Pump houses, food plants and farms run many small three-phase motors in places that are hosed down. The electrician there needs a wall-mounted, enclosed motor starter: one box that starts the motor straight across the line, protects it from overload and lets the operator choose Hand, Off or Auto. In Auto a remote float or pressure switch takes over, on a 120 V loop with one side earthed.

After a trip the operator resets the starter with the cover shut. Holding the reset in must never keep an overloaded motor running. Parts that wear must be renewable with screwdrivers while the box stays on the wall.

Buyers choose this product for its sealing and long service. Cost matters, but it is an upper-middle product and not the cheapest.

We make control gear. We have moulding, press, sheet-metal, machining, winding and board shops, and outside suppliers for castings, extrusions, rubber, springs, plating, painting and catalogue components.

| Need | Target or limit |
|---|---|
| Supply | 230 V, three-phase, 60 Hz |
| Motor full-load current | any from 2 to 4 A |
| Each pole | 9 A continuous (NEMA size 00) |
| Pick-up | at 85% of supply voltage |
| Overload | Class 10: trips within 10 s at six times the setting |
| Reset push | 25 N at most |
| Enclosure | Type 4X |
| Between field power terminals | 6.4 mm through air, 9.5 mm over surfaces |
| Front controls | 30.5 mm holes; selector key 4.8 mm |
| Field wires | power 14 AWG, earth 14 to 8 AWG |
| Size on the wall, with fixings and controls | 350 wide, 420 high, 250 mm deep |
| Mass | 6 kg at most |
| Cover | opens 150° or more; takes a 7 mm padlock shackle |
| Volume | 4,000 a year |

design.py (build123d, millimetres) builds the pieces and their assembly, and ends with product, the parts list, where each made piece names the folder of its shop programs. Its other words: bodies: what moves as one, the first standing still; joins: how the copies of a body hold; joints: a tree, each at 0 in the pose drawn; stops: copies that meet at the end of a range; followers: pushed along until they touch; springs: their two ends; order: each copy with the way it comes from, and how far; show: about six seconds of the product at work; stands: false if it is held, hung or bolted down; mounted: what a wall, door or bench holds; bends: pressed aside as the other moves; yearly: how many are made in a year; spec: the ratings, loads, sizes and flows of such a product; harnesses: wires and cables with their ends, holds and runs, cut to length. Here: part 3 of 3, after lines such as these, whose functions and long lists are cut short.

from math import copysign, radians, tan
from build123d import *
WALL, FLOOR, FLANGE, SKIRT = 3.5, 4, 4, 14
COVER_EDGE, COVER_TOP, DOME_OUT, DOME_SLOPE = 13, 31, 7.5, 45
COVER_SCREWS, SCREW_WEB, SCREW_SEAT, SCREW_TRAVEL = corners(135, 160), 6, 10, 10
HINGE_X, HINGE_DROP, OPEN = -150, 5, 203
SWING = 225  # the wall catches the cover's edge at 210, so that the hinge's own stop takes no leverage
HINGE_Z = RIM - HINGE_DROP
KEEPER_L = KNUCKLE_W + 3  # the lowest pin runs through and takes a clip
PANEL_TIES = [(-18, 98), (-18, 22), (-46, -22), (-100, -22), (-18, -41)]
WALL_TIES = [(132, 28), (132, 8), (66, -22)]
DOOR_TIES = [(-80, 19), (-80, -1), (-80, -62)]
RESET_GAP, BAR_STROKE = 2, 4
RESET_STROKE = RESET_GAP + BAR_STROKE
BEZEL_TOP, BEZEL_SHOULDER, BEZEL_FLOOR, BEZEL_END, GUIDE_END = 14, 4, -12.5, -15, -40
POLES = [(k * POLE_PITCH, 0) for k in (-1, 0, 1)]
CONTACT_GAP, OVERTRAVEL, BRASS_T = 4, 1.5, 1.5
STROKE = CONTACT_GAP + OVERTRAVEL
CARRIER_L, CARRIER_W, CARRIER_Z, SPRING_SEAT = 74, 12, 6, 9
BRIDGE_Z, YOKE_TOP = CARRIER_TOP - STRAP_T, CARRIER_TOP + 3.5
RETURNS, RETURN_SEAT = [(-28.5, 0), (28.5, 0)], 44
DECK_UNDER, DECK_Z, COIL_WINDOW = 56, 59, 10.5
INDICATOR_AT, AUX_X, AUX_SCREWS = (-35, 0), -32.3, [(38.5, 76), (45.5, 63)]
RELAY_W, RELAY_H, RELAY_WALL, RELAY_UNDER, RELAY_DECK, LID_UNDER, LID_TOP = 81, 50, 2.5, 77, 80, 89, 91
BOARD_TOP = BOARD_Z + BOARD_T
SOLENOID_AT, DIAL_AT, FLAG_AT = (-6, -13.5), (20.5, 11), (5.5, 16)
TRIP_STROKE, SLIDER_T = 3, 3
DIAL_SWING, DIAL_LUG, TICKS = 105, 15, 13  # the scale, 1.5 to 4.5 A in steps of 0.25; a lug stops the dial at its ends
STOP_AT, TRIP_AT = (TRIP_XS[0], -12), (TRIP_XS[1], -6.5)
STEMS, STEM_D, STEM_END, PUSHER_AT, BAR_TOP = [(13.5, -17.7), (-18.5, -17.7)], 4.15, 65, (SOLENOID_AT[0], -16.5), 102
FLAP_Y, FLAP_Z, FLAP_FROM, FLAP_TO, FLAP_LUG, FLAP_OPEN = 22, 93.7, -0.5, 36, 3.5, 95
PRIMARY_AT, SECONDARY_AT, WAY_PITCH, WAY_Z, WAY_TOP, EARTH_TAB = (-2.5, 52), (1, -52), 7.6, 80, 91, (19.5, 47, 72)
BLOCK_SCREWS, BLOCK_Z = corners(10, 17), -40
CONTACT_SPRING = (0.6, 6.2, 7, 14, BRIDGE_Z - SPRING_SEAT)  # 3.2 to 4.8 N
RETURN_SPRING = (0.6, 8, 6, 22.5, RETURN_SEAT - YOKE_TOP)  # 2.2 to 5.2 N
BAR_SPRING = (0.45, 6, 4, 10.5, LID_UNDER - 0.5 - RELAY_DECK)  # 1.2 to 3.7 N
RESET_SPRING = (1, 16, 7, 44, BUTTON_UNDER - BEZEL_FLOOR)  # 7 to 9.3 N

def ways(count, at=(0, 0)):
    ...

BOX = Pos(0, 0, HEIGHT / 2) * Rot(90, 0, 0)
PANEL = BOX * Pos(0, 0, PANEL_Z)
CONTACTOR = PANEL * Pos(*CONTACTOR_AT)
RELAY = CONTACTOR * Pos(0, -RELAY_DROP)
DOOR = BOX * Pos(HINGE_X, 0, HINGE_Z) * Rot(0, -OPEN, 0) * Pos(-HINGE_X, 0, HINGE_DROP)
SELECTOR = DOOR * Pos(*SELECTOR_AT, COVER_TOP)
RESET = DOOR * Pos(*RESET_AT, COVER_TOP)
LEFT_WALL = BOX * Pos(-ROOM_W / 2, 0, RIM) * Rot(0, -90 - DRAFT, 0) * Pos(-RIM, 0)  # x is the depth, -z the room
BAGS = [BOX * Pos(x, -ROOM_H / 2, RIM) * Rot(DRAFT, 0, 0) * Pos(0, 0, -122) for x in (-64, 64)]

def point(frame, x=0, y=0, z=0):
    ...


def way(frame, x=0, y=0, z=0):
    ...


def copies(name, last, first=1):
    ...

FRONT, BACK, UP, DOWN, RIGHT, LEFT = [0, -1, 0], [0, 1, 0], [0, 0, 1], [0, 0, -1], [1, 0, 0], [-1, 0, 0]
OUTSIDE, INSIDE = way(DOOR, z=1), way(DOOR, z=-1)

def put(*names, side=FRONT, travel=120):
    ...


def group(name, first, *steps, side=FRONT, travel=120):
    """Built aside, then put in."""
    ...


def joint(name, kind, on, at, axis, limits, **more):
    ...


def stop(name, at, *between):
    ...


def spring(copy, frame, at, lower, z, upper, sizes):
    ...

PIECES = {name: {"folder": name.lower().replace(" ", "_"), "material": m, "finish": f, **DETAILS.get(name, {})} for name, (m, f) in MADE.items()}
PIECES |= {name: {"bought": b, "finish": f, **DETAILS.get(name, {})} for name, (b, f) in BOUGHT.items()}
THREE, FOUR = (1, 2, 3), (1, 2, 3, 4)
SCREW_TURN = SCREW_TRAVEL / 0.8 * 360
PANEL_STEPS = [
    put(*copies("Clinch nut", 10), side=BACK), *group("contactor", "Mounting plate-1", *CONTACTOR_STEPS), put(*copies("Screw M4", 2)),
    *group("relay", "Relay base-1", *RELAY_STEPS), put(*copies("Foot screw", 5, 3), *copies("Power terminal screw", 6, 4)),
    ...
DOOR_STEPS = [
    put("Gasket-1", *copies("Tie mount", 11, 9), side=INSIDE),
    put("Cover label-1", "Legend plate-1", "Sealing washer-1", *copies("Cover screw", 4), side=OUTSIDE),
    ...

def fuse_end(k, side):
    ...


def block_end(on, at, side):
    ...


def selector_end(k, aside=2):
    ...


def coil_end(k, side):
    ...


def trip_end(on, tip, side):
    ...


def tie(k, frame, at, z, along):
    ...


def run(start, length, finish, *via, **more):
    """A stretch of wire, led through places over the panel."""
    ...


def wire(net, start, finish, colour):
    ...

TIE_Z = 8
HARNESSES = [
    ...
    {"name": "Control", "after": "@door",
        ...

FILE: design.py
     "holds": {
         **{f"p{k}": tie(k, PANEL, p, TIE_Z, along) for k, (p, along) in enumerate(zip(PANEL_TIES, (UP, UP, RIGHT, RIGHT, UP)), 1)},
         **{f"w{k}": tie(k + 5, LEFT_WALL, p, -TIE_Z, along) for k, (p, along) in enumerate(zip(WALL_TIES, (UP, UP, FRONT)), 1)},
         **{f"d{k}": tie(k + 8, DOOR, p, COVER_TOP - WALL - TIE_Z, UP) for k, p in enumerate(DOOR_TIES, 1)},
         "tee": {"at": point(PANEL, -72, -22, 10), "along": RIGHT},
         "side": {"at": point(PANEL, -116, 22, 45), "along": UP},
         "front": {"at": point(PANEL, -6, -26, 82), "along": RIGHT}},
     "runs": [
         run("L1", 95, "p1", (24, 100, 32), (11, 119, 28), (-12, 115, 15)),
         run("L2", 110, "p1", (39, 100, 32), (14, 123, 28), (-12, 116, 15)),
         run("aux3", 105, "p1", (10, 94, 62), (0, 110, 38), (-14, 111, 15)),
         run("F1", 122, "p1", (-20, 85, 88), (-9, 72, 45), (-14, 80, 15)),
         run("F2", 136, "p1", (-22, 66, 88), (-9, 56, 45), (-15, 66, 14)),
         run("F3", 122, "p2", (-18, 49, 85), (-7, 46, 48), (-15, 39, 15)),
         run("p1", 77, "p2"), run("p2", 63, "p3", (-24, -10, 8)), run("p3", 27, "tee"), run("tee", 29, "p4"),
         run("p3", 39, "p5", (-26, -26, 8)),
         run("p5", 108, "front", (-16, -55, 25), (-24, -33, 68)),
         run("front", 43, "A1", (14, -22, 87)),
         run("front", 52, "OL96", (26, -29, 86)),
         run("X1", 88, "tee", (-78, -12, 72), (-83, -20, 25)),
         run("X3", 88, "tee", (-63, -12, 72), (-61, -20, 25)),
         run("tee", 78, "side", (-97, -8, 25)),
         run("side", 68, "F3in", (-119, 44, 78)),
         run("side", 195, "earth", (-116, 80, 32), (-98, 130, 35), (-66, 144, 52), (-54, 138, 69)),
         run("p4", 53, "w3", (-114, -22, 20)), run("w3", 88, "w2", (-117, -18, 102)), run("w2", 20, "w1"),
         run("w1", 232, "d1", (-116, 58, 129), (-122, 82, 154), (-152, 97, 165), (-180, 91, 146), (-200, 60, 116), cover="white spiral"),
         run("d1", 20, "d2"), run("d2", 62, "d3"), run("d2", 65, "hand"), run("d2", 80, "auto"),
         {"via": ["d3", 80, point(SELECTOR, -30, -45, -25), "common"]}],
     "wires": [
         wire("L1", "L1", "F1", "black"), wire("L2", "L2", "F2", "black"), wire("X3", "X3", "F3in", "red"),
         wire("120V", "F3", "common", "red"), wire("HAND", "hand", "A1", "black"), wire("AUTO", "auto", "aux3", "yellow"),
         wire("X1", "X1", "OL96", "white"), wire("X1", "X1", "earth", "green")]},
    {"name": "Primary H4", "after": "Screw M3-1",
     "ends": {"F1": fuse_end(1, -1), "H4": block_end("Primary terminals-1", ways(4, PRIMARY_AT)[0], 1)},
     "runs": [run("F1", 120, "H4", (-117, 90, 82), (-105, 115, 55), (-88, 140, 64))], "wires": [wire("H4", "F1", "H4", "black")]},
    {"name": "Primary H1", "after": "Screw M3-1",
     "ends": {"F2": fuse_end(2, -1), "H1": block_end("Primary terminals-1", ways(4, PRIMARY_AT)[3], 1)},
     "runs": [run("F2", 160, "H1", (-118, 72, 82), (-110, 110, 50), (-68, 140, 62))], "wires": [wire("H1", "F2", "H1", "black")]},
    {"name": "Coil return", "after": "Foot screw-3", "ends": {"A2": coil_end(2, 1), "OL95": trip_end("Stop terminal-1", STOP_AT, -1)},
     "runs": [run("A2", 93, "OL95", (56, -24, 86), (24, -23, 78), (13, -36, 84))], "wires": [wire("A2", "A2", "OL95", "red")]},
    {"name": "Selector link", "after": "Bezel nut-1", "ends": {"hand": selector_end(3), "auto": selector_end(2)},
     "runs": [["hand", 36, point(SELECTOR, 2, -35, BLOCK_Z - 1.5), "auto"]], "wires": [wire("120V", "hand", "auto", "red")]},
]

product = {
    "name": "Enclosed three-phase motor starter",
    "yearly": 4000,
    "pieces": PIECES,
    "bodies": {
        "box": ["Base-1"],
        "door": ["Cover-1", "Hinge clip-1", "Gasket-1", "Cover label-1", "Legend plate-1", "Selector switch-1", "Selector ring-1", "Reset bezel-1",
                 "Bezel nut-1", "Reset spring-1", "Sealing washer-1", "Selector washer-1", *copies("Tie mount", 11, 9), *copies("Terminal screw", 16, 13)],
        **{f"screw {k}": [f"Cover screw-{k}"] for k in FOUR},
        "selector": ["Selector knob-1"],
        "reset": ["Reset button-1", "Reset rod-1", "O-ring-1", "E-clip-1", "Reset pad-1", "Lock nut-1"],
        "armature": ["Carrier-1", "Yoke-1", "Armature-1", "Spring pin-1", *copies("Yoke screw", 2), *copies("Contact spring", 3)],
        **{f"pole {k}": [f"Bridge-{k}", f"Contact tip-{k + 6}", f"Contact tip-{k + 9}"] for k in THREE},
        "indicator": ["Auxiliary plunger-1"],
        "trip": ["Trip slider-1", "Trip plunger-1"],
        "bar": ["Reset bar-1", "Push-on clip-1"],
        "dial": ["Dial-1", "Potentiometer shaft-1"],
        "flap": ["Dial cover-1"],
    },
    "joins": [
        *[[c, "Base-1", "press"] for c in copies("Insert", 8) + copies("Wall insert", 4)],  # knurled and heat-set
        *[[f"Clinch nut-{k}", "Back panel-1" if k <= 10 else "Mounting plate-1", "press"] for k in range(1, 13)],  # clinched
        *[[c, "Back panel-1", "glue"] for c in copies("Tie mount", 5)],
        *[[c, "Base-1", "glue"] for c in copies("Tie mount", 8, 6) + ["Wall label-1"]],
        *[[c, "Cover-1", "glue"] for c in copies("Tie mount", 11, 9) + ["Cover label-1"]],
        ["Gasket-1", "Cover-1", "press"],  # so that it can be renewed
        *[[c, "Fuse block-1", "press"] for c in copies("Fuse clip", 6)],  # they come riveted in
        *[[c, "Transformer-1", "press"] for c in ("Primary terminals-1", "Secondary terminals-1")],  # they come fitted and wired
        *[[f"Contact tip-{k}", c, "stake"] for k, c in enumerate(copies("Fixed contact", 6) + 2 * copies("Bridge", 3), 1)],
        ["Trip tip-1", "Trip terminal-1", "stake"], ["Trip tip-2", "Stop terminal-1", "stake"],
        *[[c, "Trip leaf-1", "stake"] for c in copies("Leaf tip", 2)],
        *[[c, "Magnet core-1", "stake"] for c in copies("Shading ring", 2)],
        *[[c, "Coil-1", "solder"] for c in copies("Coil terminal", 2)],
        *[[c, "Bobbin-1", "stake"] for c in copies("Coil terminal", 2)],
        ["Magnet cushion-1", "Coil cover-1", "press"],
        *[[f"Fuse cap-{k}", f"Fuse clip-{k}", "snap"] for k in range(1, 7)],
        ["Coil-1", "Bobbin-1", "glue"],  # wound on and varnished
        ["Rating label-1", "Coil cover-1", "glue"],
        ["Spring pin-1", "Armature-1", "press"], ["Spring pin-1", "Yoke-1", "press"],
        *[[c, "Relay board-1", "solder"] for c in copies("Current transformer", 3) + ["Trip solenoid-1", "Potentiometer-1"]],
        ["Trip plunger-1", "Trip slider-1", "press"], ["Potentiometer shaft-1", "Dial-1", "press"],
        ["Push-on clip-1", "Reset bar-1", "press"], ["Hinge clip-1", "Cover-1", "press"],  # their sprung teeth bite in
        *[[c, "Relay lid-1", "press"] for c in copies("Flap pin", 2)],
        ["Screw bag-1", "Base-1", "rests"], ["Leaflet bag-1", "Base-1", "rests"],  # the installer takes them out
        *[[c, "Screw bag-1", "rests"] for c in copies("Wall foot", 4)],
    ],
    "joints": [
        joint("door", "hinge", "box", point(BOX, HINGE_X, 0, HINGE_Z), UP, [OPEN - SWING, OPEN], holds_by="hand"),
        # Each screw runs out of the cover's keeper thread and on into the base's insert, as one motion
        *[joint(f"screw {k}", "screw", "door", point(DOOR, *p), INSIDE, [0, SCREW_TURN], pitch=0.8, comes_out=True, after={"door": OPEN})
          for k, p in enumerate(COVER_SCREWS, 1)],
        joint("selector", "hinge", "door", point(SELECTOR), OUTSIDE, [-45, 45], holds_by=["Selector knob-1", "Selector switch-1"]),
        # The button also moves with the cover open, but reaches the relay only when it is shut
        joint("reset", "slide", "door", point(RESET), INSIDE, [0, RESET_STROKE], after={"door": OPEN}),
        joint("armature", "slide", "box", point(CONTACTOR, z=CARRIER_Z), FRONT, [0, STROKE]),
        *[joint(f"pole {k}", "slide", "armature", point(CONTACTOR, *p, BRIDGE_Z), BACK, [0, OVERTRAVEL + 1]) for k, p in enumerate(POLES, 1)],
        joint("indicator", "slide", "box", point(CONTACTOR, *INDICATOR_AT, DECK_Z), FRONT, [0, STROKE]),
        # The solenoid's magnet holds the plunger in; once released, its spring holds it out
        joint("trip", "slide", "box", point(RELAY, *SOLENOID_AT, BOARD_TOP), FRONT, [0, TRIP_STROKE], holds_by=["Trip plunger-1", "Trip solenoid-1"]),
        joint("bar", "slide", "box", point(RELAY, *STEMS[0], LID_TOP), BACK, [0, BAR_STROKE]),
        joint("dial", "hinge", "box", point(RELAY, *DIAL_AT, LID_TOP), FRONT, [-DIAL_SWING, DIAL_SWING], holds_by=["Potentiometer shaft-1", "Potentiometer-1"]),
        joint("flap", "hinge", "box", point(RELAY, DIAL_AT[0], FLAP_Y, FLAP_Z), LEFT, [0, FLAP_OPEN], holds_by=["Flap pin-1", "Dial cover-1"]),
    ],
    "stops": [
        stop("door", OPEN - SWING, "Cover-1", "Base-1"), stop("door", OPEN, "Cover-1", "Base-1"),
        *[stop(f"screw {k}", SCREW_TURN, f"Cover screw-{k}", "Cover-1") for k in FOUR],
        stop("reset", 0, "E-clip-1", "Reset bezel-1"), stop("reset", RESET_STROKE, "Reset pad-1", "Reset bar-1"),
        stop("armature", 0, "Carrier-1", "Contact base-1"), stop("armature", STROKE, "Armature-1", "Magnet core-1"),
        *[stop(f"pole {k}", at, f"Bridge-{k}", c) for k in THREE for at, c in ((0, "Yoke-1"), (OVERTRAVEL + 1, "Carrier-1"))],
        stop("trip", 0, "Trip plunger-1", "Trip solenoid-1"), stop("trip", TRIP_STROKE, "Trip slider-1", "Relay body-1"),
        stop("bar", 0, "Push-on clip-1", "Relay lid-1"), stop("bar", BAR_STROKE, "Reset bar-1", "Trip slider-1"),
        *[stop("dial", s * DIAL_SWING, "Dial-1", "Relay lid-1") for s in (-1, 1)],
        stop("flap", 0, "Dial cover-1", "Relay lid-1"), stop("flap", FLAP_OPEN, "Dial cover-1", "Relay lid-1"),
    ],
    "followers": [
        *[{"joint": f"pole {k}", "between": [f"Contact tip-{k + 6}", f"Contact tip-{k}"], "toward": -1} for k in THREE],
        {"joint": "indicator", "between": ["Auxiliary plunger-1", "Yoke-1"], "toward": -1},  # by the bought contact's own spring
        {"joint": "bar", "between": ["Reset bar-1", "Reset pad-1"], "toward": -1},
    ],
    "bends": [["Trip leaf-1", "Trip slider-1"], ["Trip leaf-1", "Reset bar-1"]],  # each arm by 4 degrees, and its tip goes with it
    "springs": [
        *[spring(f"Contact spring-{k}", CONTACTOR, p, "armature", SPRING_SEAT, f"pole {k}", CONTACT_SPRING) for k, p in enumerate(POLES, 1)],
        *[spring(f"Return spring-{k}", CONTACTOR, p, "armature", YOKE_TOP, "box", RETURN_SPRING) for k, p in enumerate(RETURNS, 1)],
        spring("Bar spring-1", RELAY, STEMS[0], "box", RELAY_DECK, "bar", BAR_SPRING),
        spring("Reset spring-1", RESET, (0, 0), "door", BEZEL_FLOOR, "reset", RESET_SPRING),
    ],
    "order": [
        {"put": ["Base-1"]}, put(*copies("Insert", 8), travel=170), put(*copies("Wall insert", 4), side=BACK),
        *group("panel", "Back panel-1", *PANEL_STEPS, travel=170), put(*copies("Panel screw", 4), travel=170),
        put("Wall label-1", *copies("Tie mount", 8, 6), travel=130),
        {"group": "door", "steps": [{"put": ["Cover-1"]}, *DOOR_STEPS]},
        {"put": ["@door"], "path": [[0, 0, KEEPER_L + 1], [-100, 0, 0]]}, put("Hinge clip-1", side=DOWN, travel=10),
        *[put(f"Fuse-{k}", f"Fuse cap-{k}", f"Fuse cap-{k + 3}") for k in THREE],
        {"group": "kit", "steps": [{"put": ["Screw bag-1", *copies("Wall screw", 4)]}, put(*copies("Wall foot", 4), side=way(BAGS[0], z=1))]},
        put("@kit", travel=140), put("Leaflet bag-1", "Leaflet-1", travel=140),
    ],
    "show": [
        {"move": {"flap": 90}, "seconds": 0.4}, {"move": {"dial": 60}, "seconds": 0.4}, {"move": {"flap": 0}, "seconds": 0.3},
        {"move": {"selector": 45}, "seconds": 0.3}, {"move": {"armature": STROKE}, "seconds": 0.3},
        {"move": {"trip": TRIP_STROKE}, "seconds": 0.3}, {"move": {"armature": 0, "selector": 0}, "seconds": 0.3},
        {"move": {"door": OPEN}, "seconds": 1.8},
        {"move": {f"screw {k}": SCREW_TURN for k in FOUR}, "seconds": 0.7},
        {"move": {"reset": RESET_STROKE - TRIP_STROKE}, "seconds": 0.2}, {"move": {"reset": RESET_STROKE, "trip": 0}, "seconds": 0.2},
        {"move": {"reset": 0}, "seconds": 0.3}, {"move": {"selector": 45}, "seconds": 0.5}, {"move": {"armature": STROKE}, "seconds": 0.2},
    ],
    "harnesses": HARNESSES,
    "stands": False,
    "mounted": ["Base-1"],
    "spec": {
        "volts": 230, "grams": 5400,
        "ip": 66,  # Type 4X, with the cover screwed shut
        "mates": [["Cover-1", "30 hole", point(frame), OUTSIDE] for frame in (SELECTOR, RESET)] + [["Wall insert-1", "M6"]],
        "work": [{"drive": "reset", "by": "finger", "out": "bar", "travel": BAR_STROKE, "newtons": 4}],
    },
}
